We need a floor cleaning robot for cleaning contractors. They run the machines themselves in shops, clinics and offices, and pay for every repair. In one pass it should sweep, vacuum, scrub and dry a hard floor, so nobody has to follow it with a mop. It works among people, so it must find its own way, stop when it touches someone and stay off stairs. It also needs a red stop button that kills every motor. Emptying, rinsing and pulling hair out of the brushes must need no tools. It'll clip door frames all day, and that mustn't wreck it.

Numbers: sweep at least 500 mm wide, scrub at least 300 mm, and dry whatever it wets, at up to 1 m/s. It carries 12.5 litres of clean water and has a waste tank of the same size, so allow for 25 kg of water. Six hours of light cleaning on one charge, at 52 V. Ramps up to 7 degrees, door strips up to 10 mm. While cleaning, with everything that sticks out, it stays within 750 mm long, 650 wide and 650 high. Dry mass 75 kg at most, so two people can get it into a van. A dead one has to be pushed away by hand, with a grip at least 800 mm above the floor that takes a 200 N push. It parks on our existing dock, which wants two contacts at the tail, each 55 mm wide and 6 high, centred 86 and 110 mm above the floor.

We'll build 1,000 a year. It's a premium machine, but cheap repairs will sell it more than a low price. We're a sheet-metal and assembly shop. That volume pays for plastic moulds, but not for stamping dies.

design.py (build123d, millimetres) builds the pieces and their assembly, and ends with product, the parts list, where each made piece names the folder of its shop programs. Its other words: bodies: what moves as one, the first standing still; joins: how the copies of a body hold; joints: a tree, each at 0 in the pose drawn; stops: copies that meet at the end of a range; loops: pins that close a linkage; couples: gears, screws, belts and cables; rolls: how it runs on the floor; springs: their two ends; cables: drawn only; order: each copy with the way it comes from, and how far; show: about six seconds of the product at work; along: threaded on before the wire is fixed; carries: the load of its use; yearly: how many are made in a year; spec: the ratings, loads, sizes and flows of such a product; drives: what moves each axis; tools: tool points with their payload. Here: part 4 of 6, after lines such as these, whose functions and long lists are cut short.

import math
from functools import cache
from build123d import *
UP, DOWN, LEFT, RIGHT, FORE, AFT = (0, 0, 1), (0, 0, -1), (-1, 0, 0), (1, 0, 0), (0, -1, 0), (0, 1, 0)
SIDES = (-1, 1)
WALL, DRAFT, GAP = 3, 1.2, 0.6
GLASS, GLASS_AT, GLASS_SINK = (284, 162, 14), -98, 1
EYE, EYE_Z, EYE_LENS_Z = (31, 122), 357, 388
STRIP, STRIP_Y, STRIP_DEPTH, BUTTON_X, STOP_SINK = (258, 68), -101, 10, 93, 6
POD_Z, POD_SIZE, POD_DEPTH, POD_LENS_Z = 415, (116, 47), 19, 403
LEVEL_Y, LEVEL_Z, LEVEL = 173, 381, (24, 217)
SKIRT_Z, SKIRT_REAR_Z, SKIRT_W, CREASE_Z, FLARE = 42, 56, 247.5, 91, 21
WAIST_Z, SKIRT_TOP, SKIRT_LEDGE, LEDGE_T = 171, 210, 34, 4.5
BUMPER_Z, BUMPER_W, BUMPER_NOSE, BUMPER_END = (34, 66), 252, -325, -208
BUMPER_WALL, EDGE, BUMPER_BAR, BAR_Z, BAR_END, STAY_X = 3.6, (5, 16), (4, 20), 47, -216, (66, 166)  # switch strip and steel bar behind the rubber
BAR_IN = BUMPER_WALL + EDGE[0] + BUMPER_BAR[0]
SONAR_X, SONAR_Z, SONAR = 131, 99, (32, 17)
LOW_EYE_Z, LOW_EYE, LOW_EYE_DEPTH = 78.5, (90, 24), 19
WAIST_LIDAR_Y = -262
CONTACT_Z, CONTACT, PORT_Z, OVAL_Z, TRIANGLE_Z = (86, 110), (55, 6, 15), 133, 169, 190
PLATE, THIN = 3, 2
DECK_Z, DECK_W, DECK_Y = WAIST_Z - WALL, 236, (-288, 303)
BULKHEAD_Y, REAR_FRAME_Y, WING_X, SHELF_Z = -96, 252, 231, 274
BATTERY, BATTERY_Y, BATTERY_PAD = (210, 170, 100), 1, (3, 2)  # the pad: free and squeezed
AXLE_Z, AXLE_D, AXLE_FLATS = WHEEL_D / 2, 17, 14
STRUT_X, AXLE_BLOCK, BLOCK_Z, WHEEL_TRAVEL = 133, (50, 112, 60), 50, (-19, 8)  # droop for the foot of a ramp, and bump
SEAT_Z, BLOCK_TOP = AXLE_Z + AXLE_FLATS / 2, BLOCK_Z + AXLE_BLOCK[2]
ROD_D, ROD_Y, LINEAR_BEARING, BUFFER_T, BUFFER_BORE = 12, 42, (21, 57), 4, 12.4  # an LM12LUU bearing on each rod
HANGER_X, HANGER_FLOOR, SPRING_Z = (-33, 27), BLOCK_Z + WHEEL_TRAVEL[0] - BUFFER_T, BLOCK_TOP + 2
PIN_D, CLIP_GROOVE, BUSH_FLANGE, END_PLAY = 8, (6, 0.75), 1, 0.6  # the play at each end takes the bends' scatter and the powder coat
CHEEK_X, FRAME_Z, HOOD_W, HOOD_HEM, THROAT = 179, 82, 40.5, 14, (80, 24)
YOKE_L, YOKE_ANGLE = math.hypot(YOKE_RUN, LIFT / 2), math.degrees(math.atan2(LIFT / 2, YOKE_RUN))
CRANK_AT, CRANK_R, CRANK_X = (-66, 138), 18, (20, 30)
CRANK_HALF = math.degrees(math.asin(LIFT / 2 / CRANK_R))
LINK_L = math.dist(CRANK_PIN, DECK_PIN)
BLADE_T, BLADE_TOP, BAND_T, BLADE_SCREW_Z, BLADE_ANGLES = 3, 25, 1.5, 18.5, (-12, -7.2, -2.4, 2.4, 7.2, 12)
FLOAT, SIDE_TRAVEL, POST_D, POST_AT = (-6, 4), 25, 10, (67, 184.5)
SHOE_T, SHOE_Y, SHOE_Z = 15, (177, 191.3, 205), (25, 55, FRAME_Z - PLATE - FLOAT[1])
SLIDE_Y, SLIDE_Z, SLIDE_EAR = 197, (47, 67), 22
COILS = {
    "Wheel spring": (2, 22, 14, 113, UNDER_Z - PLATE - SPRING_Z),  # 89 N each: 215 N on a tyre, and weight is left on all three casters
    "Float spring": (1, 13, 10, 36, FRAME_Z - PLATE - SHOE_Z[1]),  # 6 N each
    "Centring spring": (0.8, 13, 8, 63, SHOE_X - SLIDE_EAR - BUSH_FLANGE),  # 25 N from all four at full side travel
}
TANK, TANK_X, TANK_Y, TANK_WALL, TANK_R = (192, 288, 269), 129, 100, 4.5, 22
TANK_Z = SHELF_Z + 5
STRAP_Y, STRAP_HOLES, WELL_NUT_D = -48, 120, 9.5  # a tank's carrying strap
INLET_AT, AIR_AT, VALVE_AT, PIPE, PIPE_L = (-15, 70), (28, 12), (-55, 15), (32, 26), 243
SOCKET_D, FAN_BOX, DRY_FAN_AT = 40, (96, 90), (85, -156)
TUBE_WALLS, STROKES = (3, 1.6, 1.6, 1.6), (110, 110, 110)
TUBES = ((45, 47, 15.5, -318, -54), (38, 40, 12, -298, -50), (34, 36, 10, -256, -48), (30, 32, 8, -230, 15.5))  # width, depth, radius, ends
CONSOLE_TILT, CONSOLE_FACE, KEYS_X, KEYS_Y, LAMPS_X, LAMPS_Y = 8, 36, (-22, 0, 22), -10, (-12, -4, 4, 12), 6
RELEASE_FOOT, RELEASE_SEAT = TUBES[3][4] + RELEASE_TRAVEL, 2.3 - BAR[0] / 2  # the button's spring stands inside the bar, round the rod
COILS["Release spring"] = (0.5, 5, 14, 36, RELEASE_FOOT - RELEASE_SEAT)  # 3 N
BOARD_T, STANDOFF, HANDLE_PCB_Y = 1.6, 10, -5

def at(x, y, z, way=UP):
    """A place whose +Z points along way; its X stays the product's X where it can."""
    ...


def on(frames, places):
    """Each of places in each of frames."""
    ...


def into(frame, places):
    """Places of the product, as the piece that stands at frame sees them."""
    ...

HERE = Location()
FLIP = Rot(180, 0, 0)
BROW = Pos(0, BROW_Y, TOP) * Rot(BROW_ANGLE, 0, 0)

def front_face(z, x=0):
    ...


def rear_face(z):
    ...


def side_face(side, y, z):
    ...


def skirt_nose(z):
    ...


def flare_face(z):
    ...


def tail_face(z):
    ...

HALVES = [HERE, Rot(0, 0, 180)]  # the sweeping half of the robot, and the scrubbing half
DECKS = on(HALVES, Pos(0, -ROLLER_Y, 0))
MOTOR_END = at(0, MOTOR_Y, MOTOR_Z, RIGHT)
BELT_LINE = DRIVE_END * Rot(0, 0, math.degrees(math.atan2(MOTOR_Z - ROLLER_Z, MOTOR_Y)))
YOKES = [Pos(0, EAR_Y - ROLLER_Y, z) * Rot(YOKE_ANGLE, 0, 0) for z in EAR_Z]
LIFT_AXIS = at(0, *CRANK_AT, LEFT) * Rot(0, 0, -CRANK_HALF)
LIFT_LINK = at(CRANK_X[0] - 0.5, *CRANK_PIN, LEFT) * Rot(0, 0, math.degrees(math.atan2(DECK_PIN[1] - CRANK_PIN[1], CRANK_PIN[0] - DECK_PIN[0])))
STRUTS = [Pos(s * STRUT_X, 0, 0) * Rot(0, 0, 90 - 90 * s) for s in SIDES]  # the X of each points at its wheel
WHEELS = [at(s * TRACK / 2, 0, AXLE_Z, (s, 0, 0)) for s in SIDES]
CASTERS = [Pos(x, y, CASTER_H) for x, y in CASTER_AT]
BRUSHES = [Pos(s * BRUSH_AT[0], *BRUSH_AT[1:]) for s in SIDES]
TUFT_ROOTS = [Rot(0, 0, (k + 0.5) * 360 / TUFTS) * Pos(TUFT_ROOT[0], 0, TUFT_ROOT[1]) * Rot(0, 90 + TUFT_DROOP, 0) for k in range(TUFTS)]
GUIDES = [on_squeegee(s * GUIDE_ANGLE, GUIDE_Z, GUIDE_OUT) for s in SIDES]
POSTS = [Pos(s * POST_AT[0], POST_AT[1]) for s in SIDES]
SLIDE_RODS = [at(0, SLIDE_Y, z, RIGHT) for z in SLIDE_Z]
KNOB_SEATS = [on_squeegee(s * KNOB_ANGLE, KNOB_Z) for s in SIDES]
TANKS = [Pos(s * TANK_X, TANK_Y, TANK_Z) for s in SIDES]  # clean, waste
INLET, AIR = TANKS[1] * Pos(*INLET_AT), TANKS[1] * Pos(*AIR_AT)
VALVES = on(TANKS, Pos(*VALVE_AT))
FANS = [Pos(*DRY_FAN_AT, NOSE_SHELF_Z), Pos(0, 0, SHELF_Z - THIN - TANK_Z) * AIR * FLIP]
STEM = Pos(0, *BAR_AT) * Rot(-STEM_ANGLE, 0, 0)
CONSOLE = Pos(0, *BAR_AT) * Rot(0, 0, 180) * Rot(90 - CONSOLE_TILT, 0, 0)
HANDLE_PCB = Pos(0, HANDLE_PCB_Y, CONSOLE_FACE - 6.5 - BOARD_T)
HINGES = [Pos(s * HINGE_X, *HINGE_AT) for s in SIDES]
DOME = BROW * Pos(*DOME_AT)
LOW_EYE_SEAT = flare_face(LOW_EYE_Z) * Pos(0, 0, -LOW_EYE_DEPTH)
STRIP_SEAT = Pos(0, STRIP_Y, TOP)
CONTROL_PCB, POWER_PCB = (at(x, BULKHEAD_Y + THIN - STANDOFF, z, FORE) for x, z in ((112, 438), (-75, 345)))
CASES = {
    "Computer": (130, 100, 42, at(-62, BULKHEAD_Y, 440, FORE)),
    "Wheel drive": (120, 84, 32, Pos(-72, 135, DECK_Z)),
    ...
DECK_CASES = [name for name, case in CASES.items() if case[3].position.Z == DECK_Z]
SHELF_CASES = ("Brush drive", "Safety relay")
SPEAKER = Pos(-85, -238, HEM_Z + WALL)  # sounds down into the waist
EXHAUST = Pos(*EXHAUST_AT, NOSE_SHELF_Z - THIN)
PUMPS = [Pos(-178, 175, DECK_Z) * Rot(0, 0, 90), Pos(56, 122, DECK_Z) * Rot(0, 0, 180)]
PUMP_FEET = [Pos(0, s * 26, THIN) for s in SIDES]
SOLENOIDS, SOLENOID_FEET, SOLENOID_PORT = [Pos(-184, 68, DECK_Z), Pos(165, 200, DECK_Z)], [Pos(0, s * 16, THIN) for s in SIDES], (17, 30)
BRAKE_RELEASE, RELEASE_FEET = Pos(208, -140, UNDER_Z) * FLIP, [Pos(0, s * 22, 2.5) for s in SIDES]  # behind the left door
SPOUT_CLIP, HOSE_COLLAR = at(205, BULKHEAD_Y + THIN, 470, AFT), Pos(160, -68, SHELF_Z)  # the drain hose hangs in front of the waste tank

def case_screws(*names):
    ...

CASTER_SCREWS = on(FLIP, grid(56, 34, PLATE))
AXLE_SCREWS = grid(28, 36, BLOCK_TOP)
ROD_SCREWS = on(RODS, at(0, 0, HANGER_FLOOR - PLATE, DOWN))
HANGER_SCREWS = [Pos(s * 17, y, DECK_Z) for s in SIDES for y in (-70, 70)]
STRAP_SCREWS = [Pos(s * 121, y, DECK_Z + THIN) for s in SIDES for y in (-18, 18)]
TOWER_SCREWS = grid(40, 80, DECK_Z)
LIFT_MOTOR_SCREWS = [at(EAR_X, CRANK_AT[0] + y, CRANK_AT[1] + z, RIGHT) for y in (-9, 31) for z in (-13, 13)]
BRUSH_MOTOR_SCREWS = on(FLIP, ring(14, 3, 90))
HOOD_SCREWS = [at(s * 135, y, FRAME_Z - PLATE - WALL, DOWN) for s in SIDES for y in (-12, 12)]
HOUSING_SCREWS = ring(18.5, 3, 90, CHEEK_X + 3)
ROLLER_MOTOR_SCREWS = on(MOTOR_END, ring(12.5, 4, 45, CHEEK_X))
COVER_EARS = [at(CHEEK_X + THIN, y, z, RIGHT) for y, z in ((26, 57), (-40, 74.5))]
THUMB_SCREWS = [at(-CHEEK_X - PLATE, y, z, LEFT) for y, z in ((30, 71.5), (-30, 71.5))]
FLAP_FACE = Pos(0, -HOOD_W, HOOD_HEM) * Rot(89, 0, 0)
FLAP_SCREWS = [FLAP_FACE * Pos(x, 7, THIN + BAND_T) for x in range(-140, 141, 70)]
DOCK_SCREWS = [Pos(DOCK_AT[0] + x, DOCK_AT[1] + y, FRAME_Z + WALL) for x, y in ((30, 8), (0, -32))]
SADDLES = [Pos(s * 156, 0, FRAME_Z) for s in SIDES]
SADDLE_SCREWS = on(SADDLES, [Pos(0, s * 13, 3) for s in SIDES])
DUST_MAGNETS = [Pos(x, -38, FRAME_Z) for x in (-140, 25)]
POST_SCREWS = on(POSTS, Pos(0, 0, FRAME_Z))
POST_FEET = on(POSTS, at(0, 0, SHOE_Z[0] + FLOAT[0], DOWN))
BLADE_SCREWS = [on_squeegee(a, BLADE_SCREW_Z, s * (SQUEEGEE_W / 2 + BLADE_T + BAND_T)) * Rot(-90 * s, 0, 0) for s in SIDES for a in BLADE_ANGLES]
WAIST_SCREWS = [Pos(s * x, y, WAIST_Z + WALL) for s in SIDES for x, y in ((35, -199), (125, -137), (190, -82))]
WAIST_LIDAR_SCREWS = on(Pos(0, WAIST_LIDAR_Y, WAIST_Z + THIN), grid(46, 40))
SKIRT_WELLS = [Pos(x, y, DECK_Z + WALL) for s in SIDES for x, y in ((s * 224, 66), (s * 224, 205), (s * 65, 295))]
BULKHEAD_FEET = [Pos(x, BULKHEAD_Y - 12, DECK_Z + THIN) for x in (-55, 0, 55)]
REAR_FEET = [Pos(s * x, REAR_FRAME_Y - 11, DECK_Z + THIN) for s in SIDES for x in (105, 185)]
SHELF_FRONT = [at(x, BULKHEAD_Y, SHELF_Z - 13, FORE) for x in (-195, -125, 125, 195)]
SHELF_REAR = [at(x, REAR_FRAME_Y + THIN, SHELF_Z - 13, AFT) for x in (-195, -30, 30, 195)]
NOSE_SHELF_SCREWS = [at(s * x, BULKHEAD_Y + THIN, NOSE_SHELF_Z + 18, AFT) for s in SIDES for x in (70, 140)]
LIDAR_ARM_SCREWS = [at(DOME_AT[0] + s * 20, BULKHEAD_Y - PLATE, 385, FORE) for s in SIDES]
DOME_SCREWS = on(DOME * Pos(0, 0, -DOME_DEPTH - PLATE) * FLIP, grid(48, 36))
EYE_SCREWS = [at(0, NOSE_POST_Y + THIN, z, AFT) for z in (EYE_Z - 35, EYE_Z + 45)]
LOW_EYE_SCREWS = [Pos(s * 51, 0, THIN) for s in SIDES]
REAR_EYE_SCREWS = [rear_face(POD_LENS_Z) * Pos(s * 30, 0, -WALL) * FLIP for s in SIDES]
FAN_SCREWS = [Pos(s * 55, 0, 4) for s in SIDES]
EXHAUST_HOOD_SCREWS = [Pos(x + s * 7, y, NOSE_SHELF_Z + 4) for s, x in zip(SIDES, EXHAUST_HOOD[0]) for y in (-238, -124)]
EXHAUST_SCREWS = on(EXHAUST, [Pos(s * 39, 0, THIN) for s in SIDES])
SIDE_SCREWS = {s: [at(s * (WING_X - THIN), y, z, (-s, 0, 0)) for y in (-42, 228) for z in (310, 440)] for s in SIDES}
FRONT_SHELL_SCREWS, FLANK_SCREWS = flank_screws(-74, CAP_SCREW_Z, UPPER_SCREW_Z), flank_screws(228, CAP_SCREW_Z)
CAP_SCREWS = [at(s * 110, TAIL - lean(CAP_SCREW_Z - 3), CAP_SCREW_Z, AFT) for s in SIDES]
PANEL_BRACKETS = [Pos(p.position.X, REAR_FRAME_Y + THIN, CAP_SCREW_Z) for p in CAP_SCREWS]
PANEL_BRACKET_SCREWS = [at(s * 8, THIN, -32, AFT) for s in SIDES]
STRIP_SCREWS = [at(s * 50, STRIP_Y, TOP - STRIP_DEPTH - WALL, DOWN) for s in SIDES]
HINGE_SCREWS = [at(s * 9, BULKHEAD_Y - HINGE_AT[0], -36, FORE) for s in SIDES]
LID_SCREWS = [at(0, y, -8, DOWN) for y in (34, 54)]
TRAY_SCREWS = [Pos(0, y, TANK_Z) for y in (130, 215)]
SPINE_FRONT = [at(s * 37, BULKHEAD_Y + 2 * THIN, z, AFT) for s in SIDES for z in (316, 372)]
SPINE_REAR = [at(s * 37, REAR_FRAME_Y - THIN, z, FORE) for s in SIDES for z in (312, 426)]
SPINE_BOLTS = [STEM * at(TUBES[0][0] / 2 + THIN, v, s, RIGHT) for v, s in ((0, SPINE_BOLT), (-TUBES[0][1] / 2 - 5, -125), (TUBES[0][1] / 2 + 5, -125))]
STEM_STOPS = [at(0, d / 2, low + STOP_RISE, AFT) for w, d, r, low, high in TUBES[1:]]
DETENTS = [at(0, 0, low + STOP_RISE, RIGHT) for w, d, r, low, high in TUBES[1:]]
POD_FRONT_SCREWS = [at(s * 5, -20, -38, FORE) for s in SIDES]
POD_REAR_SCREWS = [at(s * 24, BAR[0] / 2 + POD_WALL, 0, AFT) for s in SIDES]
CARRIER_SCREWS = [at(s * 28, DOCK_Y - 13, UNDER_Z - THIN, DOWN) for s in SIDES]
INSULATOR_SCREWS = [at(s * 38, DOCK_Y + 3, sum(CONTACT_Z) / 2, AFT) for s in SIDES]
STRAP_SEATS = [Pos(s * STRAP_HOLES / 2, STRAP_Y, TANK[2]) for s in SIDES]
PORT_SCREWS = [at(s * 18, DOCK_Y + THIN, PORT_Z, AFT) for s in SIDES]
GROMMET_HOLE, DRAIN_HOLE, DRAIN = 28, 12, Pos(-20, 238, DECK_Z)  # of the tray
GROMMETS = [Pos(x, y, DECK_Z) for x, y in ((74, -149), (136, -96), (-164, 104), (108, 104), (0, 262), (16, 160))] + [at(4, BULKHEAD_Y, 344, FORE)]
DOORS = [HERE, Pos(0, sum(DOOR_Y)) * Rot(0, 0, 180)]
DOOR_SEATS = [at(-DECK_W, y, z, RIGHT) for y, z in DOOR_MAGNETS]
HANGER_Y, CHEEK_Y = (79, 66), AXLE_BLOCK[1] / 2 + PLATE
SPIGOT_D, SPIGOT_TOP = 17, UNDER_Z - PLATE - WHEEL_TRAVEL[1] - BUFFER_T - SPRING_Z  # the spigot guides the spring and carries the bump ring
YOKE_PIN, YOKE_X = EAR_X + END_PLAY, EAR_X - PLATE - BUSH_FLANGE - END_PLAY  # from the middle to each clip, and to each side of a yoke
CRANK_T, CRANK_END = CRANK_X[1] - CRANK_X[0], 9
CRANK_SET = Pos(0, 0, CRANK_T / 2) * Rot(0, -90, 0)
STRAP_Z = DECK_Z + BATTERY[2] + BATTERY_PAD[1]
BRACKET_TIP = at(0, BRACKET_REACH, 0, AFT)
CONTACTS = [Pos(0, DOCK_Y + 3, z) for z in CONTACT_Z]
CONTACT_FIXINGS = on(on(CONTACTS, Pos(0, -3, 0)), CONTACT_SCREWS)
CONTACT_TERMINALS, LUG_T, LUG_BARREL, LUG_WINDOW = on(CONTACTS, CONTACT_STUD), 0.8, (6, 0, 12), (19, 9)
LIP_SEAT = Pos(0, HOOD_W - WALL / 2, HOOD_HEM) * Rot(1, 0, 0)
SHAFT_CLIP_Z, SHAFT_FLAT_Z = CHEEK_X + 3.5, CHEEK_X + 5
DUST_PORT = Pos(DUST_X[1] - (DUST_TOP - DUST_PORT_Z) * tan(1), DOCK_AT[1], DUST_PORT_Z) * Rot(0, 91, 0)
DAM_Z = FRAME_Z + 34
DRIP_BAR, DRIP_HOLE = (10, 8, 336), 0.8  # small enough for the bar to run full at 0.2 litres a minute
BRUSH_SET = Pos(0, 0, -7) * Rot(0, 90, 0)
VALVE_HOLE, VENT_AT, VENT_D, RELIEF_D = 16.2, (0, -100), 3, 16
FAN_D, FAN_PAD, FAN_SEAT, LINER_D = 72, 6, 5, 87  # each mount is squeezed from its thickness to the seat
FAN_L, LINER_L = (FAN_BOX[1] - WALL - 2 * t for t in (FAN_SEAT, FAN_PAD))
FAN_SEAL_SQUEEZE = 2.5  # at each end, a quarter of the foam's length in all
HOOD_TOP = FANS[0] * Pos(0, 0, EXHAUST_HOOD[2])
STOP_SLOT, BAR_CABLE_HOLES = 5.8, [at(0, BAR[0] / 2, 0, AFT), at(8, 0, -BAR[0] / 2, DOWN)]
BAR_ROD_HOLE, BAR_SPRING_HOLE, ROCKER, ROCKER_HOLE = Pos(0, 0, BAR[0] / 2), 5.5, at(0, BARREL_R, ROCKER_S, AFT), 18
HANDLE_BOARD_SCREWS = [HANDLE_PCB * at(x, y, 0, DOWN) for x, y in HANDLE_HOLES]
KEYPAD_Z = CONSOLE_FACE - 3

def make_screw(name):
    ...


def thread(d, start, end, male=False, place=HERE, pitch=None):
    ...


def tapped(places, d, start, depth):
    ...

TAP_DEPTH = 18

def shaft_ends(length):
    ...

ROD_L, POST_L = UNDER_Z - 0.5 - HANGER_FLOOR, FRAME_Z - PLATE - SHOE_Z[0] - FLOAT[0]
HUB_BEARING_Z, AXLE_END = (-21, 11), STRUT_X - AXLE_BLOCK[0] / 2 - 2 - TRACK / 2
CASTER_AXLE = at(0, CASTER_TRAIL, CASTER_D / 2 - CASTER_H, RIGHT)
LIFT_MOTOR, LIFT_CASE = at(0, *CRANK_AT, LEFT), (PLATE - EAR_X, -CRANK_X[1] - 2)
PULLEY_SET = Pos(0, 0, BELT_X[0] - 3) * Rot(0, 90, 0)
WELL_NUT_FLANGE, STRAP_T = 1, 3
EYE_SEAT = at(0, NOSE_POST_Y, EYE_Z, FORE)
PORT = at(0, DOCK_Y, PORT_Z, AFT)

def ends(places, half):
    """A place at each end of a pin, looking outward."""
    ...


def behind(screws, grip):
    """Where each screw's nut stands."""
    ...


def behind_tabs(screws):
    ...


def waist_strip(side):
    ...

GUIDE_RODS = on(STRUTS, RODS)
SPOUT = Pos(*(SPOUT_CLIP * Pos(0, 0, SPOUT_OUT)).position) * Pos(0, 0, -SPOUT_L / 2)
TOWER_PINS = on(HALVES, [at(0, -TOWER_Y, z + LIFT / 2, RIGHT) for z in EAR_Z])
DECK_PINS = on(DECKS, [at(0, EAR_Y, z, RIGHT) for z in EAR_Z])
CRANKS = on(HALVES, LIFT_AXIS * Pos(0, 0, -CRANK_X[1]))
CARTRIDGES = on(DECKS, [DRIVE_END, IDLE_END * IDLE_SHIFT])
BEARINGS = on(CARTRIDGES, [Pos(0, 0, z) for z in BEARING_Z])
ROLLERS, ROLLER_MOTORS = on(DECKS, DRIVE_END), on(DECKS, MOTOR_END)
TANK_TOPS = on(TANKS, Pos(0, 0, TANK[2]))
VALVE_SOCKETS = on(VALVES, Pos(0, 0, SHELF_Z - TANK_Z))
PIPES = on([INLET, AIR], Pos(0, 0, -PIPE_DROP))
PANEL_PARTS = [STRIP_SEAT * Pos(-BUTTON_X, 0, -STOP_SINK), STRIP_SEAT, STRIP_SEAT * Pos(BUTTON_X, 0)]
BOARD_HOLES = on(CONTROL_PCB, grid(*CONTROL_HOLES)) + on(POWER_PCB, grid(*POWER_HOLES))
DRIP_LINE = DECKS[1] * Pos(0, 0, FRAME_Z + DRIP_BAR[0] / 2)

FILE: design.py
PLACES = {
    **{name: [HERE] for name in (
        "Main deck", "Cross rib", "Camera bracket", "Lift tower", "Battery strap", "Bulkhead", "Rear frame", "Tank shelf", "Nose shelf", "Lidar arm", "Right spine", "Left spine", "Dock carrier",
        "Insulator", "Tank tray", "Front shell", "Left panel", "Right panel", "Rear panel", "Lid", "Front skirt", "Rear skirt", "Waist diffuser",
        "Rear light", "Bumper", "Bumper bar", "Safety edge", "Exhaust hood", "Squeegee frame", "Front blade", "Rear blade", "Front band", "Rear band", "Squeegee bracket")},
    **{name: DECKS for name in ("Deck frame", "Idle plate")},

    **{name: DECKS[:1] for name in ("Sweep hood", "Dust box", "Dust lid", "Dust dock", "Dust filter")},
    **{name: STRUTS for name in ("Hanger", "Axle block")},
    **{name: WHEELS for name in ("Hub stator", "Hub rotor", "Tyre")},
    **{name: CASTERS for name in ("Caster stool", "Caster plate", "Caster fork")},
    **{name: BRUSHES for name in ("Brush bracket", "Brush motor", "Brush hub", "Hair guard")},
    **{name: CARTRIDGES for name in ("Bearing housing", "Shaft seal", "Shaft spacer")},
    **{name: [STEM] for name in ("Stem sleeve", "Outer stem", "Middle stem", "Inner stem", "Handle bar", "Pod front", "Pod rear", "Release button", "Release rod",
                                 "Outer tappet", "Middle tappet", "Sleeve liner", "Outer liner", "Middle liner")},
    **{name: [case[3]] for name, case in CASES.items()},
    "Service door": DOORS,
    "Control strip": [STRIP_SEAT],
    "Camera pod": [rear_face(POD_Z)],
    "Eye window": [front_face(EYE_Z) * Pos(0, 0, -1)],
    "Level window": [side_face(s, LEVEL_Y, LEVEL_Z) for s in SIDES],
    "Beacon window": [tail_face(TRIANGLE_Z) * Pos(0, 0, -WALL)],
    "Docking window": [tail_face(OVAL_Z) * Pos(0, 0, -WALL)],
    "Camera trim": [flare_face(LOW_EYE_Z)],
    "Lidar bezel": [DOME],
    "Port flap": [tail_face(PORT_Z)],
    "Dock contact": CONTACTS,
    "Panel bracket": PANEL_BRACKETS,
    "Caster wheel": on(CASTERS, CASTER_AXLE),
    "Hub bearing": on(WHEELS, [Pos(0, 0, z) for z in HUB_BEARING_Z]),
    "Axle cap": on(STRUTS, Pos(0, 0, SEAT_Z - 0.5)),
    "Hanger cheek": on(STRUTS, [Pos(0, s * CHEEK_Y) for s in SIDES]),
    **{name: on(GUIDE_RODS, Pos(0, 0, z)) for name, z in (
        ("Guide rod", HANGER_FLOOR), ("Buffer", HANGER_FLOOR), ("Linear bearing", BLOCK_Z), ("Spring seat", SPRING_Z), ("Wheel spring", SPRING_Z), ("Bump ring", SPRING_Z + SPIGOT_TOP))},
    "Bumper stay": [Pos(s * x, 0) for s in SIDES for x in STAY_X],
    "Cliff sensor": [at(s * 100, BUMPER_NOSE + BAR_IN, BAR_Z, AFT) * Rot(0, 0, 180) for s in SIDES] + [tail_face(SKIRT_REAR_Z + 9) * Pos(-s * 176, 0, -WALL) * Rot(0, 180, 0) for s in SIDES],
    "Release base": [BRAKE_RELEASE],
    "Release lever": [BRAKE_RELEASE],
    "Float post": on(POST_FEET, FLIP),
    "Post washer": POST_FEET,
    "Float shoe": [Pos(s * POST_AT[0], 0) for s in SIDES],
    "Float spring": on(POSTS, Pos(0, 0, SHOE_Z[1])),
    "Slide rod": SLIDE_RODS,
    "Slide bush": ends(SLIDE_RODS, SLIDE_EAR),
    "Centring spring": ends(SLIDE_RODS, SLIDE_EAR + BUSH_FLANGE),
    "Strip gasket": [STRIP_SEAT * Pos(0, 0, -STRIP_DEPTH)],
    "Contact lug": CONTACT_TERMINALS,
    "Lug washer": on(CONTACT_TERMINALS, Pos(0, 0, LUG_T)),
    "Well nut": on(TANKS, STRAP_SEATS),
    "Tank strap": on(TANK_TOPS, Pos(0, STRAP_Y, WELL_NUT_FLANGE)),
    "Relief valve": [TANK_TOPS[1] * Pos(*VENT_AT)],
    "Solenoid valve": SOLENOIDS,
    "Spout clip": [SPOUT_CLIP],
    "Drain spout": [SPOUT],
    "Exhaust filter": [EXHAUST],
    "Hood bush": [HOOD_TOP],
    "Fan seal": [FANS[1] * Pos(0, 0, FAN_BOX[1] - FAN_SEAL_SQUEEZE)],
    "Brush shaft": BRUSHES,
    "Tuft": on(BRUSHES, TUFT_ROOTS),
    "Lift motor": on(HALVES, LIFT_MOTOR),
    "Lift shaft": on(HALVES, LIFT_AXIS * Rot(0, 0, 180)),
    "Crank": CRANKS,
    "Crank pin": on(CRANKS, Pos(CRANK_R, 0, CRANK_T)),
    "Lift link": on(HALVES, LIFT_LINK),
    "Link roller": on(HALVES, LIFT_LINK * Pos(LINK_L, 0, PLATE / 2)),
    "Yoke": on(HALVES, YOKES),
    "Yoke bush": ends(on(on(HALVES, YOKES), [at(0, y, 0, RIGHT) for y in (0, YOKE_L)]), YOKE_X),
    "Yoke pin": TOWER_PINS + DECK_PINS,
    "Yoke clip": ends(TOWER_PINS + DECK_PINS, YOKE_PIN),
    "Scrub hood": DECKS[1:],
    "Sweep flap": [DECKS[0] * FLAP_FACE],
    "Flap strip": [DECKS[0] * FLAP_FACE],
    "Flap nut": behind(on(DECKS[0], FLAP_SCREWS), BAND_T + THIN + WALL),
    "Hood lip": [DECKS[0] * LIP_SEAT],
    "Drive shaft": CARTRIDGES[::2],
    "Idle shaft": CARTRIDGES[1::2],
    "Bearing inner ring": BEARINGS,
    "Bearing outer ring": BEARINGS,
    "Shaft clip": on(CARTRIDGES, Pos(0, 0, SHAFT_CLIP_Z)),
    "Roller core": ROLLERS,
    "Roller hub": CARTRIDGES,
    "Sweep brush": ROLLERS[:1],
    "Scrub brush": ROLLERS[1:],
    "Roller motor": ROLLER_MOTORS,
    "Motor shaft": ROLLER_MOTORS,
    "Motor pulley": ROLLER_MOTORS,
    "Roller pulley": ROLLERS,
    "Belt": on(DECKS, BELT_LINE),
    "Belt cover": on(DECKS, BELT_LINE),
    "Dust lip": [DECKS[0] * Pos(0, 0, DAM_Z)],
    "Dock gasket": [DECKS[0] * DUST_PORT],
    "Dust magnet": on(DECKS[0], DUST_MAGNETS),
    "Door magnet": on(on(DOORS, DOOR_SEATS), Pos(0, 0, -3)),
    "Drip bar": [DRIP_LINE],
    "Saddle": on(DECKS[1], SADDLES),
    "Bar elbow": [DRIP_LINE * at(DRIP_BAR[2] / 2, 0, 0, RIGHT)],
    "Bar plug": [DRIP_LINE * at(-DRIP_BAR[2] / 2, 0, 0, LEFT)],
    "Guide roller": on(GUIDES, Pos(0, 0, 0.2)),
    "Guide pin": GUIDES,
    "Squeegee insert": GUIDES + KNOB_SEATS,
    "Squeegee knob": on(KNOB_SEATS, Pos(0, 0, PLATE)),
    "Thumb screw": on(DECKS, THUMB_SCREWS),
    "Clean tank": TANKS[:1],
    "Waste tank": TANKS[1:],
    "Tank gasket": TANK_TOPS,
    "Tank cap": TANK_TOPS,
    "Tank valve": VALVES,
    "Valve nut": on(VALVES, Pos(0, 0, TANK_WALL)),
    "Valve socket": VALVE_SOCKETS,
    "Socket nut": on(VALVE_SOCKETS, Pos(0, 0, -THIN)),
    "Standpipe": PIPES,
    "Filter basket": [PIPES[0] * Pos(0, 0, PIPE_L)],
    "Float valve": [PIPES[1] * Pos(0, 0, PIPE_L)],
    "Pipe socket": on([INLET, AIR], Pos(0, 0, -2)) + [FANS[0] * Pos(0, 0, -THIN) * FLIP],
    "Level sensor": [at(s * 195, REAR_FRAME_Y, 399, FORE) for s in SIDES],
    "Fan box": FANS,
    "Fan": on(FANS, Pos(0, 0, FAN_SEAT)),
    "Fan liner": on(FANS, Pos(0, 0, FAN_PAD)),
    "Fan mount": on(FANS, [HERE, Pos(0, 0, FAN_PAD + LINER_L)]),
    "Pump": PUMPS,
    "Drain valve": [DRAIN],
    "Grommet": GROMMETS,
    "Speaker": [SPEAKER],
    "Battery": [Pos(0, BATTERY_Y, DECK_Z)],
    "Battery pad": [Pos(0, BATTERY_Y, STRAP_Z)],
    "Control board": [CONTROL_PCB],
    "Power board": [POWER_PCB],
    "Standoff": on(BOARD_HOLES, Pos(0, 0, -STANDOFF)),
    **{name: [STEM * Pos(0, 0, TUBES[k][3])] for k, name in ((1, "Outer plug"), (2, "Middle plug"), (3, "Inner plug"))},
    **{f"{size} detent": [STEM * place] for size, place in zip(("Outer", "Middle", "Inner"), DETENTS)},
    "Cable bush": on(STEM, [at(0, TUBES[3][1] / 2, 0, AFT), BAR_CABLE_HOLES[1]]),
    "Stem collar": [STEM * Pos(0, 0, TUBES[0][4])],
    "Stem switch": [STEM * at(0, -TUBES[0][1] / 2, -274, FORE)],
    "Stem magnet": [STEM * at(0, TUBE_WALLS[1] - TUBES[1][1] / 2, -274, AFT)],
    "Spine spacer": on(SPINE_BOLTS[1:], Pos(0, 0, -THIN)),
    "Spine nut": on(SPINE_BOLTS, Pos(0, 0, -TUBES[0][0] - 2 * THIN) * FLIP),
    "Grip": [STEM * at(0, 0, 0, (s, 0, 0)) for s in SIDES],
    "Rocker": [STEM * ROCKER],
    "Release spring": [STEM * Pos(0, 0, RELEASE_SEAT)],
    "Console": [CONSOLE],
    "Keypad": [CONSOLE * Pos(0, KEYS_Y, KEYPAD_Z)],
    "Handle board": [CONSOLE * HANDLE_PCB],
    "Hinge base": HINGES,
    "Hinge arm": HINGES,
    "Stop button": PANEL_PARTS[:1],
    "Top camera": PANEL_PARTS[1:2],
    "Power button": PANEL_PARTS[2:],
    "Panel nut": [p * Pos(0, 0, -wall) for p, wall in zip(PANEL_PARTS, (2.5, WALL, WALL))],
    "Display": [BROW * Pos(0, GLASS_AT, -GLASS_SINK)],
    "Dome lidar": [DOME],
    "Waist lidar": [Pos(0, WAIST_LIDAR_Y, WAIST_Z)],
    "Front camera": [EYE_SEAT],
    "Low camera": [LOW_EYE_SEAT],
    "Rear camera": [rear_face(POD_LENS_Z)],
    "Sonar": [at(s * SONAR_X, skirt_nose(SONAR_Z - SONAR[1] / 2), SONAR_Z, FORE) for s in SIDES],
    "Dock sensor": [tail_face((OVAL_Z + TRIANGLE_Z) / 2 + 1) * Pos(0, 0, -WALL) * FLIP],
    "Charge socket": [PORT],
    "Waist light": [waist_strip(s) for s in SIDES],
    "Tail light": [rear_face(224) * Pos(0, 0, -7.35) * FLIP],
    "Antenna": [front_face(330, s * 130) * Pos(0, 0, -WALL) * FLIP for s in SIDES],
}
SCREWS = {  # machine screws come with a locking patch
    "Caster screw": ("ISO7380 M6x10", on(CASTERS, CASTER_SCREWS)),
    "Axle screw": ("ISO4762 M8x40", on(STRUTS, AXLE_SCREWS)),
    "Rod screw": ("ISO7380 M6x16", on(STRUTS, ROD_SCREWS)),
    "Hanger screw": ("ISO7380 M6x10", on(STRUTS, HANGER_SCREWS)),
    "Strap screw": ("ISO7380 M6x12", STRAP_SCREWS),
    "Tower screw": ("ISO7380 M5x8", TOWER_SCREWS),
    "Lift motor screw": ("ISO7380 M4x10", on(HALVES, LIFT_MOTOR_SCREWS)),
    "Crank screw": ("ISO4026 M4x5", on(CRANKS, CRANK_SET * Pos(0, 0, 8.5))),
    "Brush motor screw": ("ISO7380 M3x8", on(BRUSHES, BRUSH_MOTOR_SCREWS)),
    "Brush screw": ("ISO4026 M3x16", on(BRUSHES, BRUSH_SET * Pos(0, 0, 18.5))),
    "Hood screw": ("ISO7380 M3x6", on(DECKS, HOOD_SCREWS)),
    "Housing screw": ("ISO7380 M3x6", on(CARTRIDGES, HOUSING_SCREWS)),
    "Roller motor screw": ("ISO7380 M3x8", on(DECKS, ROLLER_MOTOR_SCREWS)),
    "Motor pulley screw": ("ISO4026 M3x4", on(ROLLER_MOTORS, PULLEY_SET * Pos(0, 0, 6))),
    "Roller pulley screw": ("ISO4026 M3x5", on(ROLLERS, PULLEY_SET * Pos(0, 0, 8.5))),
    "Cover screw": ("ISO7380 M3x5", on(DECKS, COVER_EARS)),
    "Flap screw": ("ISO7380 M3x10", on(DECKS[0], FLAP_SCREWS)),
    "Dock screw": ("ISO7380 M3x6", on(DECKS[0], DOCK_SCREWS)),
    "Saddle screw": ("ISO7380 M3x6", on(DECKS[1], SADDLE_SCREWS)),
    "Post screw": ("ISO7380 M6x16", POST_SCREWS + on(POST_FEET, Pos(0, 0, 1.6))),
    "Blade screw": ("TAPPING 2.9x13", BLADE_SCREWS),
    "Waist screw": ("ISO7380 M4x12", WAIST_SCREWS),
    "Waist lidar screw": ("ISO7380 M3x8", WAIST_LIDAR_SCREWS),
    "Skirt screw": ("ISO7380 M4x8", SKIRT_WELLS),
    "Bulkhead screw": ("ISO7380 M5x8", BULKHEAD_FEET),
    "Rear frame screw": ("ISO7380 M5x8", REAR_FEET),
    "Shelf screw": ("ISO7380 M4x6", SHELF_FRONT + SHELF_REAR),
    "Nose shelf screw": ("ISO7380 M4x6", NOSE_SHELF_SCREWS),
    "Lidar arm screw": ("ISO7380 M4x8", LIDAR_ARM_SCREWS),
    "Dome screw": ("ISO7380 M3x8", DOME_SCREWS),
    "Front camera screw": ("ISO7380 M3x6", EYE_SCREWS),
    "Low camera screw": ("ISO7380 M3x6", on(LOW_EYE_SEAT, LOW_EYE_SCREWS)),
    "Rear camera screw": ("ISO7380 M3x8", REAR_EYE_SCREWS),
    "Fan screw": ("ISO7380 M4x8", on(FANS, FAN_SCREWS)),
    "Deck unit screw": ("ISO7380 M3x6", case_screws(*DECK_CASES) + on(PUMPS, PUMP_FEET) + on(SOLENOIDS, SOLENOID_FEET)),
    "Release screw": ("ISO7380 M3x5", on(BRAKE_RELEASE, RELEASE_FEET)),
    "Exhaust hood screw": ("ISO7380 M4x8", EXHAUST_HOOD_SCREWS),
    "Exhaust filter screw": ("ISO7380 M4x10", EXHAUST_SCREWS),
    "Clip screw": ("ISO7380 M4x6", [SPOUT_CLIP * Pos(0, 0, THIN)]),
    "Tank strap screw": ("ISO7380 M5x20 A2", on(on(TANKS, STRAP_SEATS), Pos(0, 0, WELL_NUT_FLANGE + STRAP_T))),
    "Brush drive screw": ("ISO7380 M4x6", case_screws(*SHELF_CASES)),
    "Computer screw": ("ISO7380 M4x6", case_screws("Computer")),
    "Board screw": ("ISO7380 M3x6", on(BOARD_HOLES, Pos(0, 0, BOARD_T))),
    "Front shell screw": ("ISO7380 M4x8", FRONT_SHELL_SCREWS),
    "Flank screw": ("ISO7380 M4x8", FLANK_SCREWS),
    "Side screw": ("TAPPING 3.5x9.5", SIDE_SCREWS[-1] + SIDE_SCREWS[1]),
    "Tail screw": ("ISO7380 M4x8", CAP_SCREWS),
    "Panel bracket screw": ("ISO7380 M4x6", on(PANEL_BRACKETS, PANEL_BRACKET_SCREWS)),
    "Strip screw": ("TAPPING 2.9x9.5", STRIP_SCREWS),
    "Hinge screw": ("ISO7380 M4x6", on(HINGES, HINGE_SCREWS)),
    "Lid screw": ("TAPPING 3.5x13", on(HINGES, LID_SCREWS)),
    "Tray screw": ("ISO7380 M4x10", TRAY_SCREWS),
    "Spine screw": ("ISO7380 M5x6", SPINE_FRONT + SPINE_REAR),
    "Spine bolt": ("ISO4762 M5x55", SPINE_BOLTS),
    "Stem stop": ("DIN7984 M3x4 low head screw", on(STEM, STEM_STOPS)),
    "Pod front screw": ("TAPPING 2.9x9.5", on(STEM, POD_FRONT_SCREWS)),
    "Pod rear screw": ("TAPPING 2.9x9.5", on(STEM, POD_REAR_SCREWS)),
    "Handle board screw": ("TAPPING 2.2x6.5", on(CONSOLE, HANDLE_BOARD_SCREWS)),
    "Carrier screw": ("ISO7380 M3x6", CARRIER_SCREWS),
    "Insulator screw": ("ISO7380 M3x8", INSULATOR_SCREWS),
    "Contact screw": ("ISO7380 M3x8", CONTACT_FIXINGS),
    "Lug screw": ("ISO7380 M3x6", on(CONTACT_TERMINALS, Pos(0, 0, 2 * LUG_T))),
    "Port screw": ("ISO7380 M3x6", PORT_SCREWS),
}
NUTS = {  # self-clinching: thread and places
    "Caster nut": (6, behind(on(CASTERS, CASTER_SCREWS), 2 * PLATE)),
    "Hanger nut": (6, [p for k, strut in enumerate(STRUTS) for p in behind(on(strut, HANGER_SCREWS), 2 * PLATE) + behind(STRAP_SCREWS[2 * k:2 * k + 2], THIN + 2 * PLATE)]),
    "Tower nut": (5, behind(TOWER_SCREWS, 2 * PLATE)),
    "Thumb nut": (4, behind(on(DECKS, THUMB_SCREWS), 2 * PLATE)),
    "Skirt nut": (4, behind(WAIST_SCREWS, 2 * WALL + PLATE) + behind(SKIRT_WELLS, WALL + PLATE)),
    "Foot nut": (5, behind(BULKHEAD_FEET + REAR_FEET, THIN + PLATE)),
    "Shelf nut": (4, behind(SHELF_FRONT + SHELF_REAR, 2 * THIN) + behind(on(FANS[1], FAN_SCREWS), 4 + THIN) + behind(TRAY_SCREWS, TANK_Z - SHELF_Z + THIN)),
    "Bulkhead nut": (4, behind(case_screws("Computer"), 2 * THIN) + behind(LIDAR_ARM_SCREWS, PLATE + THIN) + behind(SPOUT_CLIP, THIN) + behind_tabs(FRONT_SHELL_SCREWS)),
    "Front spine nut": (5, behind(SPINE_FRONT, 2 * THIN)),
    "Rear spine nut": (5, behind(SPINE_REAR, 2 * THIN)),
    "Rear frame nut": (4, behind(on(PANEL_BRACKETS, PANEL_BRACKET_SCREWS), 2 * THIN) + behind_tabs(FLANK_SCREWS)),
    "Tail nut": (4, behind(on(PANEL_BRACKETS, BRACKET_TIP), THIN)),
    "Nose shelf nut": (4, behind(on(FANS[0], FAN_SCREWS) + EXHAUST_HOOD_SCREWS, 4 + THIN) + behind(NOSE_SHELF_SCREWS + case_screws(*SHELF_CASES), 2 * THIN)),
    "Low camera nut": (3, behind(on(LOW_EYE_SEAT, LOW_EYE_SCREWS), 2 * THIN)),
    "Carrier nut": (3, behind(INSULATOR_SCREWS, 3 + THIN) + behind(PORT_SCREWS, 2 * THIN)),
    "Stop nut": (3, behind(on(STEM, STEM_STOPS), TUBE_WALLS[1])),
}
PLACES.update({name: places for name, (_, places) in (SCREWS | NUTS).items()})


def placed(name, piece):
    return [place * piece for place in PLACES[name]]


def screws(name):
    return placed(name, make_screw(SCREWS[name][0]))


# What each piece is
WHITE, GREY, BLACK, DARK, PALE = "#f4f4f4 plastic", "#999da7 plastic", "#161616 plastic", "#58595b plastic", "#c6c6c6 plastic"
STEEL, ZINC_SHEET, STAINLESS, ALUMINIUM = "mild steel S235", "galvanised steel DX51D", "stainless steel 304", "aluminium 6061-T6"
MADE = [
    ("PC-ABS", WHITE, "Front shell, Left panel, Right panel, Rear panel, Lid, Control strip, Camera pod"),
    ("PC-ABS", GREY, "Front skirt, Rear skirt, Service door"),
    ("PC", "#1c38d8 plastic", "Waist diffuser"),
    ("PC", "#2f8cff plastic", "Rear light"),
    ("rubber EPDM", PALE, "Bumper, Grip"),
    ("rubber EPDM", GREY, "Port flap"),
    ("rubber EPDM", DARK, "Keypad"),
    ("rubber EPDM", "black rubber", "Tank gasket, Pipe socket, Buffer, Bump ring, Sweep flap, Hood lip, Dust lip, Fan mount, Outer plug, Middle plug, Inner plug, Stem collar"),
    ("rubber NR", "#c8372d plastic", "Front blade, Rear blade"),
    ("foam", DARK, "Dock gasket, Fan liner, Fan seal, Battery pad, Strip gasket"),
    ("acrylic", BLACK, "Eye window, Beacon window, Docking window"),
    ("acrylic", "#3a46b4 plastic", "Level window"),
    (STEEL, "black paint", "Main deck, Cross rib, Caster stool, Brush bracket, Camera bracket, Hanger, Hanger cheek, Bumper bar, Bumper stay, Lift tower, Deck frame, Idle plate, Squeegee bracket, Dock carrier"),
    (STEEL, "zinc steel", "Yoke, Lift link"),
    (ZINC_SHEET, "zinc steel", "Bulkhead, Rear frame, Right spine, Left spine, Tank shelf, Nose shelf, Battery strap, Panel bracket"),
    ("aluminium 5052-H32", "aluminium", "Lidar arm"),
    (STAINLESS, "stainless steel", "Yoke pin, Slide rod, Release rod, Drive shaft, Idle shaft, Drip bar, Camera trim, Float spring, Centring spring, Release spring"),
    (STAINLESS, "black paint", "Flap strip, Front band, Rear band"),
    ("spring steel", "zinc steel", "Wheel spring"),
    (ALUMINIUM, "aluminium", "Axle block, Axle cap, Crank, Bearing housing, Lidar bezel"),
    (ALUMINIUM, "aluminium", "Stem sleeve, Outer stem, Middle stem, Inner stem, Handle bar"),
    (ALUMINIUM, "black anodised aluminium", "Brush hub"),
    ("brass C360", "chrome", "Dock contact"),  # bright nickel
    ("acetal (POM)", BLACK, "Spring seat, Float shoe"),
    ("phenolic laminate", BLACK, "Insulator"),
    ("acetal (POM)", WHITE, "Guide roller, Link roller"),
    ("PA6-GF30", BLACK, "Sweep hood, Scrub hood, Squeegee frame"),
    ("ABS", BLACK, "Belt cover, Dust dock, Fan box, Exhaust hood, Roller hub, Roller core"),
    ("ABS", DARK, "Dust box, Dust lid, Pod front, Pod rear, Console, Release button"),
    ("HDPE", "#e4e6e2 plastic", "Clean tank, Waste tank, Standpipe"),
    ("PP", DARK, "Tank cap, Tank tray, Filter basket"),
    ("FR4", "green plastic", "Control board, Power board, Handle board"),
]
HUB_MOTOR = "hub motor 48 V 200 W, 165 mm tyre, on two 6003 bearings, with Hall sensors, 1024-line encoder and spring-applied brake with cable release"
BRAKE_LEVER = "latching brake release lever for two Bowden cables, with a switch"
STEM_LOCKS = [f"telescopic handle lock 8 x {tube[0]}, two sprung 6 mm pins, released by a tappet" for tube in TUBES[1:]]
CASTER = "swivel caster, 50 mm polyurethane wheel, 50 kg"
BRUSH_MOTOR = "planetary gear motor 24 V 15 W, 30:1, 150 rpm"
ROLLER_MOTOR = "brushless motor 48 V 100 W, 3000 rpm, with Hall sensors"
LIFT_MOTOR_NAME = "self-locking worm gear motor 24 V 20 W, 100:1, with two open-collector Hall end switches"
HINGE = "concealed torque hinge 2 N m"
BUSH = "flanged polymer bush 8x10x4"
PANEL_THREAD, PANEL_NUT = [thread(22, 0, -16, True, pitch=1)], ("panel nut M22x1", BLACK, 2, [thread(22, 0, -4, pitch=1)])
BOUGHT = {  # name: what is ordered, finish, grams, threads
    "Hub stator": (HUB_MOTOR, "steel", 1450), "Hub rotor": (HUB_MOTOR, "aluminium", 1050), "Tyre": (HUB_MOTOR, DARK, 380), "Hub bearing": (HUB_MOTOR, "steel", 40),
    "Caster plate": (CASTER, "zinc steel", 110), "Caster fork": (CASTER, "zinc steel", 110), "Caster wheel": (CASTER, DARK, 50),
    "Brush motor": (BRUSH_MOTOR, "steel", 260, tapped(BRUSH_MOTOR_SCREWS, 3, PLATE, 7)), "Brush shaft": (BRUSH_MOTOR, "steel", 8),
    "Roller motor": (ROLLER_MOTOR, "black paint", 730, tapped(into(MOTOR_END, ROLLER_MOTOR_SCREWS), 3, PLATE, 7)), "Motor shaft": (ROLLER_MOTOR, "steel", 7),
    "Lift motor": (LIFT_MOTOR_NAME, "zinc steel", 400, tapped(into(LIFT_MOTOR, LIFT_MOTOR_SCREWS), 4, PLATE, 9)), "Lift shaft": (LIFT_MOTOR_NAME, "steel", 12),
    "Motor pulley": ("timing pulley HTD 3M, 15 teeth, bore 5", "aluminium", 5, [thread(3, 6.5, 2.5, place=PULLEY_SET)]),
    "Roller pulley": ("timing pulley HTD 3M without flanges, 45 teeth, bore 8", "aluminium", 34, [thread(3, 9, 4, place=PULLEY_SET)]),
    "Belt": ("timing belt HTD 225-3M-6", "black rubber", 4),
    "Sweep brush": ("nylon brush sleeve 70 x 340, 8 rows", BLACK, 190), "Scrub brush": ("nylon scrubbing sleeve 70 x 340, 14 rows", DARK, 260),
    "Tuft": ("double tuft of 0.3 mm nylon bristles, 80 long", BLACK, 0.7), "Hair guard": ("felt washer 6 x 20 x 3", "grey felt", 0.3),
    "Shaft seal": ("shaft seal 12x22x5 NBR", "black rubber", 3), "Shaft spacer": ("spacer ring 8 x 12 x 2.5", "stainless steel", 1),
    "Slide bush": (BUSH, DARK, 0.3), "Yoke bush": (BUSH, DARK, 0.3), "Linear bearing": ("linear ball bearing LM12LUU, stainless, sealed", "stainless steel", 80),

    **{name: (f"hardened stainless linear shaft {d} x {length:g}, tapped M6 at both ends", "stainless steel", grams, tapped(shaft_ends(length), 6, 0, TAP_DEPTH))
       for name, d, length, grams in (("Guide rod", ROD_D, ROD_L, 114), ("Float post", POST_D, POST_L, 29))},
    "Release base": (BRAKE_LEVER, "zinc steel", 70), "Release lever": (BRAKE_LEVER, "#c0202a plastic", 20),
    "Crank pin": ("shoulder screw 6x4 M5", "stainless steel", 5, [thread(5, 0, -8, True)]),
    "Guide pin": ("shoulder screw 8x8 M6", "stainless steel", 10, [thread(6, 0, -8, True)]),
    "Squeegee knob": ("star knob M6x10", BLACK, 12, [thread(6, 0, -10, True)]), "Thumb screw": ("thumb screw M4x8", BLACK, 4, [thread(4, 0, -8, True)]),
    "Stem stop": ("low head screw DIN 7984 M3x4", "stainless steel", 0.5, [thread(3, 0, -4, True)]),
    **{f"{size} detent": (lock, "stainless steel", 9) for size, lock in zip(("Outer", "Middle", "Inner"), STEM_LOCKS)},
    "Outer tappet": (STEM_LOCKS[0], "stainless steel", 2), "Middle tappet": (STEM_LOCKS[1], "stainless steel", 1),
    **dict.fromkeys(("Sleeve liner", "Outer liner", "Middle liner"), ("self-adhesive UHMW-PE slide tape, 20 wide", BLACK, 1)),
    "Spine spacer": ("spacer sleeve 5.3 x 10 x 45", "aluminium", 6),
    "Dust filter": ("pleated filter cartridge 100 x 45 x 17", WHITE, 25), "Saddle": ("saddle pipe clip 10 mm", BLACK, 2),
    "Bar elbow": ("barbed elbow 8 to 6", BLACK, 2), "Bar plug": ("tube plug 8", BLACK, 1),
    "Tank valve": ("self-closing tank valve with gasket and strainer, 6 mm", WHITE, 8, [thread(16, 0, 11, True, pitch=1.5)]), "Valve nut": ("back nut M16x1.5", WHITE, 1, [thread(16, 0, 5, pitch=1.5)]),
    "Valve socket": ("panel socket that opens the tank valve, with O-ring and 6 mm barb", WHITE, 8, PANEL_THREAD), "Socket nut": PANEL_NUT,
    "Float valve": ("float shut-off valve with hanging cage and demister, for a 32 mm pipe", WHITE, 55), "Relief valve": ("vacuum relief valve 8 kPa, in a push-in rubber body", "black rubber", 6),
    "Tank strap": ("rubber carrying strap, 120 between its holes, 25 kg", DARK, 18), "Well nut": ("sealing rubber well nut M5", "black rubber", 2, [thread(5, -9, -14)]),
    "Solenoid valve": ("solenoid valve 24 V 3 W, direct acting, normally closed, 6 mm barbs", BLACK, 85),
    "Drain spout": ("hose spout 10 x 100 with a 6 mm barb", WHITE, 6), "Spout clip": ("snap-in pipe clip 10 mm", BLACK, 2),
    "Exhaust filter": ("HEPA H13 filter cartridge 90 x 44 x 65, with foam seals at both ends", WHITE, 45, tapped(into(EXHAUST, EXHAUST_SCREWS), 4, THIN, 9)),
    "Level sensor": ("capacitive level sensor 5 V, open collector", BLACK, 20), "Fan": ("brushless suction fan 48 V 250 W, 24 kPa, with its driver for up to 72 V", "aluminium", 480),
    "Pump": ("diaphragm pump 24 V 12 W with check valve", BLACK, 280),
    "Battery": ("lithium-ion battery 58.8 V 20 Ah with protection board and thermistor", "#27408b plastic", 7000),
    "Computer": ("navigation computer 12 V 25 W with Wi-Fi and 4G", "black paint", 750), "Wheel drive": ("dual servo drive 48 V (72 at most) 2 x 15 A, with brake outputs and a braking chopper set to 62 V, CAN", "black paint", 420),
    "Brush drive": ("dual brushless drive 48 V (72 at most) 2 x 5 A, CAN", "aluminium", 260), "Converter": ("DC-DC converter 48 V (72 at most) to 24 V 6 A and 12 V 6 A, with enable input", "aluminium", 330),
    "Contactor": ("DC contactor 72 V 50 A with precharge, 24 V coil", BLACK, 190), "Main fuse": ("fuse 80 V 30 A in its holder", BLACK, 40), "Speaker": ("speaker 4 ohm 5 W", BLACK, 70),
    "Charge diodes": ("dual ideal-diode module 80 V 15 A", "aluminium", 60), **dict.fromkeys(("Cable bush", "Hood bush"), ("rubber cable bush for a 6 mm hole", "black rubber", 0.1)),
    "Brake resistor": ("braking resistor 10 ohm, aluminium-housed, 100 watts for a minute on a steel plate", "aluminium", 90), "Safety relay": ("safety edge relay 24 V 1 W for 8k2 edges, fail-safe", "#d8b400 plastic", 70),
    "Cliff sensor": ("infrared cliff sensor 5 V, open collector", BLACK, 6), "Contact lug": ("crimp ring lug M3, 2.5 mm2, angled, tinned copper", "zinc steel", 1), "Lug washer": ("conical spring washer M3", "stainless steel", 0.12),
    "Grommet": ("open rubber grommet for a 28 mm hole", "black rubber", 2), "Drain valve": ("rubber duckbill valve 6 mm, push-in", "black rubber", 2),
    "Stem switch": ("Hall switch 5 V", BLACK, 4), "Rocker": ("round rocker switch, 3 positions", BLACK, 4),
    "Hinge base": (HINGE, "zinc steel", 35, tapped(HINGE_SCREWS, 4, THIN, 4)), "Hinge arm": (HINGE, "zinc steel", 40),
    "Stop button": ("emergency stop button 22 mm, 2 NC, sealed to IP65", "#c0202a plastic", 35, PANEL_THREAD), "Power button": ("latching push button 22 mm, 2 poles, sealed to IP65", "stainless steel", 25, PANEL_THREAD),
    "Top camera": ("USB camera 5 V 1 W for a 22 mm hole, sealed to IP65", DARK, 30, PANEL_THREAD), "Panel nut": PANEL_NUT,
    "Display": ("10.1 inch touch display 12 V 5 W with cover glass", BLACK, 480),
    "Dome lidar": ("3D dome lidar 12 V 6.5 W", "#1f4a34 plastic", 265, tapped(into(DOME, DOME_SCREWS), 3, PLATE, 7)), "Waist lidar": ("2D lidar 12 V 2 W", "#39405c plastic", 130),
    "Front camera": ("camera with line laser 5 V 2 W", BLACK, 70, tapped(into(EYE_SEAT, EYE_SCREWS), 3, THIN, 7)), "Low camera": ("depth camera 5 V 2 W", "#303030 plastic", 55),
    "Rear camera": ("slim depth camera 5 V 2 W", "#303030 plastic", 40, tapped(into(rear_face(POD_LENS_Z), REAR_EYE_SCREWS), 3, WALL, 7)),
    "Sonar": ("twin ultrasonic sensor 5 V in a rubber sleeve", "#242424 plastic", 12), "Dock sensor": ("infrared docking sensor 5 V", BLACK, 15),
    "Charge socket": ("charging socket 60 V 15 A, 3 poles", BLACK, 25), "Safety edge": ("flexible safety edge switch strip 640 mm, with 8k2 end resistor", "black rubber", 60),
    "Waist light": ("blue LED strip 24 V 2 W, 180 mm", WHITE, 6), "Tail light": ("blue LED strip 24 V 3 W, 340 mm", WHITE, 11), "Antenna": ("adhesive antenna, Wi-Fi and 4G", BLACK, 3),
}
STANDARD = {
    **{name: size for name, (size, _) in SCREWS.items() if name not in BOUGHT}, **{name: f"CLINCH M{d}" for name, (d, _) in NUTS.items()}, "Flap nut": "ISO4032 M3",
    **dict.fromkeys(("Yoke clip", "Shaft clip"), "DIN6799 6"), **dict.fromkeys(("Dust magnet", "Door magnet", "Stem magnet"), "MAGNET 6x3"),
    "Bearing inner ring": "BEARING 608", "Bearing outer ring": "BEARING 608", "Squeegee insert": "INSERT M6x8", "Standoff": "STANDOFF M3x10", "Spine nut": "ISO7040 M5", "Post washer": "ISO7089 M6",
}
PIECES = {
    **{name: {"folder": name.lower().replace(" ", "_"), "material": material, "finish": finish} for material, finish, names in MADE for name in names.split(", ")},
    **{name: dict(zip(("bought", "finish", "grams", "threads"), row)) for name, row in BOUGHT.items()},
    **{name: {"bought": size} for name, size in STANDARD.items()},
}
for name, material in (("Tyre", "rubber"), ("Belt", "rubber"), ("Shaft seal", "rubber NBR"), ("Sonar", "rubber"), ("Grommet", "rubber"), ("Drain valve", "rubber"), ("Cable bush", "rubber"),
                       ("Hood bush", "rubber"), ("Relief valve", "rubber"), ("Well nut", "rubber"), ("Tank strap", "rubber"),
                       ("Hair guard", "felt"), ("Tuft", "PA6"), ("Sweep brush", "PA6"), ("Scrub brush", "PA6")):
    PIECES[name]["material"] = material
for name in ("Tail screw", "Flank screw", "Front shell screw"):
    PIECES[name]["finish"] = "white paint"
PIECES["Tank strap screw"].update(material=STAINLESS, finish="stainless steel")


def every(*names):
    return [f"{name}-{k + 1}" for name in names for k in range(len(PLACES[name]))]


def share(k, *names, of=2):
    """The kth of so many equal shares of each name's copies: one side's, one deck's."""
    return [copy for name in names for copy in every(name)[k * len(PLACES[name]) // of:(k + 1) * len(PLACES[name]) // of]]


def place_of(copy):
    name, _, number = copy.rpartition("-")
    return PLACES[name][int(number) - 1]


def spot(place, x=0, y=0, z=0):
    return list((place * Pos(x, y, z)).position)


def toward(place, way=UP):
    return [round(v, 6) for v in (place * Pos(*way)).position - place.position]


def joined(how, first, second):
    """Each of first with its share of second, or the other way round."""
    first, second = (every(v) if isinstance(v, str) else v for v in (first, second))
    count = max(len(first), len(second))
    return [[first[k * len(first) // count], second[k * len(second) // count], how] for k in range(count)]


def hinge(name, parent, place, **more):
    return {"name": name, "type": "hinge", "on": parent, "moves": name, "at": spot(place), "axis": toward(place), **more}


def slide(name, parent, place, travel, **more):
    return {**hinge(name, parent, place, range=list(travel), **more), "type": "slide"}


def sprung(copy, start, end):
    """A coil spring between two bodies."""
    place = place_of(copy)
    return {"copy": copy, "from": [start, spot(place)], "to": [end, spot(place, z=COILS[copy.rpartition("-")[0]][4])]}


# What moves
HANDS, STAGES, CASTER_NAMES = ("right", "left"), ("sweep", "scrub"), ("front caster", "right caster", "left caster")
STEMS = (("outer stem", "Outer"), ("middle stem", "Middle"), ("inner stem", "Inner"))
STEM_TUBES = every("Stem sleeve", "Outer stem", "Middle stem", "Inner stem")
LIFT_RANGE = [round(CRANK_HALF - 90), round(2 * CRANK_HALF)]  # from the crank pointing down, where the deck floats, to the deck raised
BODIES, JOINTS, LOOPS, COUPLES, STOPS, SPRINGS, DRIVES = {"chassis": every("Main deck")}, [], [], [], [], [], []
for k, hand in enumerate(HANDS):
    strut, wheel, brush, guide = (f"{hand} {part}" for part in ("suspension", "wheel", "side brush", "guide"))
    BODIES[strut] = share(k, "Axle block", "Linear bearing", "Spring seat", "Bump ring", "Axle cap", "Axle screw", "Hub stator", "Hub bearing")
    BODIES[wheel] = share(k, "Hub rotor", "Tyre")
    BODIES[brush] = share(k, "Brush shaft", "Brush hub", "Hair guard", "Tuft", "Brush screw")
    BODIES[guide] = share(k, "Guide roller")
    JOINTS += [slide(strut, "chassis", STRUTS[k] * Pos(0, 0, AXLE_Z), WHEEL_TRAVEL), hinge(wheel, strut, at(*spot(WHEELS[k]), RIGHT)), hinge(brush, "chassis", BRUSHES[k])]
    STOPS += [{"joint": strut, "at": end, "between": [share(k, name)[0] for name in pair]} for end, pair in zip(WHEEL_TRAVEL, (("Axle block", "Buffer"), ("Bump ring", "Hanger")))]
    SPRINGS += [sprung(copy, strut, "chassis") for copy in share(k, "Wheel spring")]
    DRIVES += [{"joint": wheel, "by": share(k, "Hub stator", "Hub rotor"), "rated": 7, "peak": 15, "speed": 696, "brake": True},
               {"joint": brush, "by": share(k, "Brush motor", "Brush shaft"), "rated": 0.6, "peak": 1.5, "speed": 900}]
for k, name in enumerate(CASTER_NAMES):
    BODIES[name], BODIES[f"{name} wheel"] = share(k, "Caster fork", of=3), share(k, "Caster wheel", of=3)
    JOINTS += [hinge(name, "chassis", CASTERS[k] * Pos(0, 0, -8)), hinge(f"{name} wheel", name, CASTERS[k] * CASTER_AXLE)]
DECK_EXTRAS = (
    every("Sweep hood", "Sweep flap", "Flap strip", "Flap screw", "Flap nut", "Hood lip", "Dust box", "Dust lid", "Dust lip", "Dust filter", "Dust magnet", "Dust dock", "Dock gasket", "Dock screw"),
    every("Scrub hood", "Drip bar", "Bar elbow", "Bar plug", "Saddle", "Saddle screw", "Float post", "Post washer", "Post screw"))
for k, stage in enumerate(STAGES):
    lift, link, upper, lower, deck, roller, motor = (f"{stage} {part}" for part in ("lift", "link", "upper yoke", "lower yoke", "deck", "roller", "motor"))
    BODIES[lift] = share(k, "Lift shaft", "Crank", "Crank screw", "Crank pin")
    BODIES[link] = share(k, "Lift link", "Link roller")
    BODIES[lower], BODIES[upper] = (share(2 * k + j, "Yoke", "Yoke bush", of=4) for j in (0, 1))
    BODIES[deck] = DECK_EXTRAS[k] + share(2 + k, "Yoke pin", "Yoke clip", of=4) + share(
        k, "Deck frame", "Idle plate", "Thumb screw", "Thumb nut", "Hood screw", "Bearing housing", "Housing screw", "Bearing outer ring", "Shaft seal", "Roller motor", "Roller motor screw", "Belt", "Belt cover", "Cover screw")
    BODIES[roller] = every(f"{stage.title()} brush") + share(k, "Roller core", "Roller hub", "Drive shaft", "Idle shaft", "Bearing inner ring", "Shaft spacer", "Shaft clip", "Roller pulley", "Roller pulley screw")
    BODIES[motor] = share(k, "Motor shaft", "Motor pulley", "Motor pulley screw")
    JOINTS += [hinge(lift, "chassis", CRANKS[k], range=LIFT_RANGE), hinge(link, lift, PLACES["Lift link"][k]),
               hinge(lower, "chassis", TOWER_PINS[2 * k]), hinge(upper, "chassis", TOWER_PINS[2 * k + 1]), hinge(deck, upper, DECK_PINS[2 * k + 1]),
               hinge(roller, deck, ROLLERS[k]), hinge(motor, deck, ROLLER_MOTORS[k] * Pos(0, 0, CHEEK_X))]
    LOOPS += [{"between": [lower, deck], "at": spot(DECK_PINS[2 * k]), "axis": list(RIGHT)}, {"between": [link, deck], "at": spot(PLACES["Lift link"][k], LINK_L, 0, PLATE / 2), "axis": list(RIGHT)}]
    COUPLES.append({"follows": motor, "drive": roller, "between": share(k, "Motor pulley", "Roller pulley"), "belt": f"Belt-{k + 1}"})
    DRIVES += [{"joint": lift, "by": share(k, "Lift motor", "Lift shaft"), "rated": 3.5, "peak": 7, "speed": 45},
               {"joint": roller, "by": share(k, "Roller motor", "Motor shaft"), "rated": 0.9, "peak": 2.2, "speed": (6000, 4200)[k]}]
BODIES["squeegee float"] = every("Float shoe", "Slide rod")
BODIES["squeegee"] = every("Squeegee bracket", "Slide bush", "Squeegee frame", "Squeegee insert", "Squeegee knob", "Front blade", "Rear blade", "Front band", "Rear band", "Blade screw", "Guide pin")
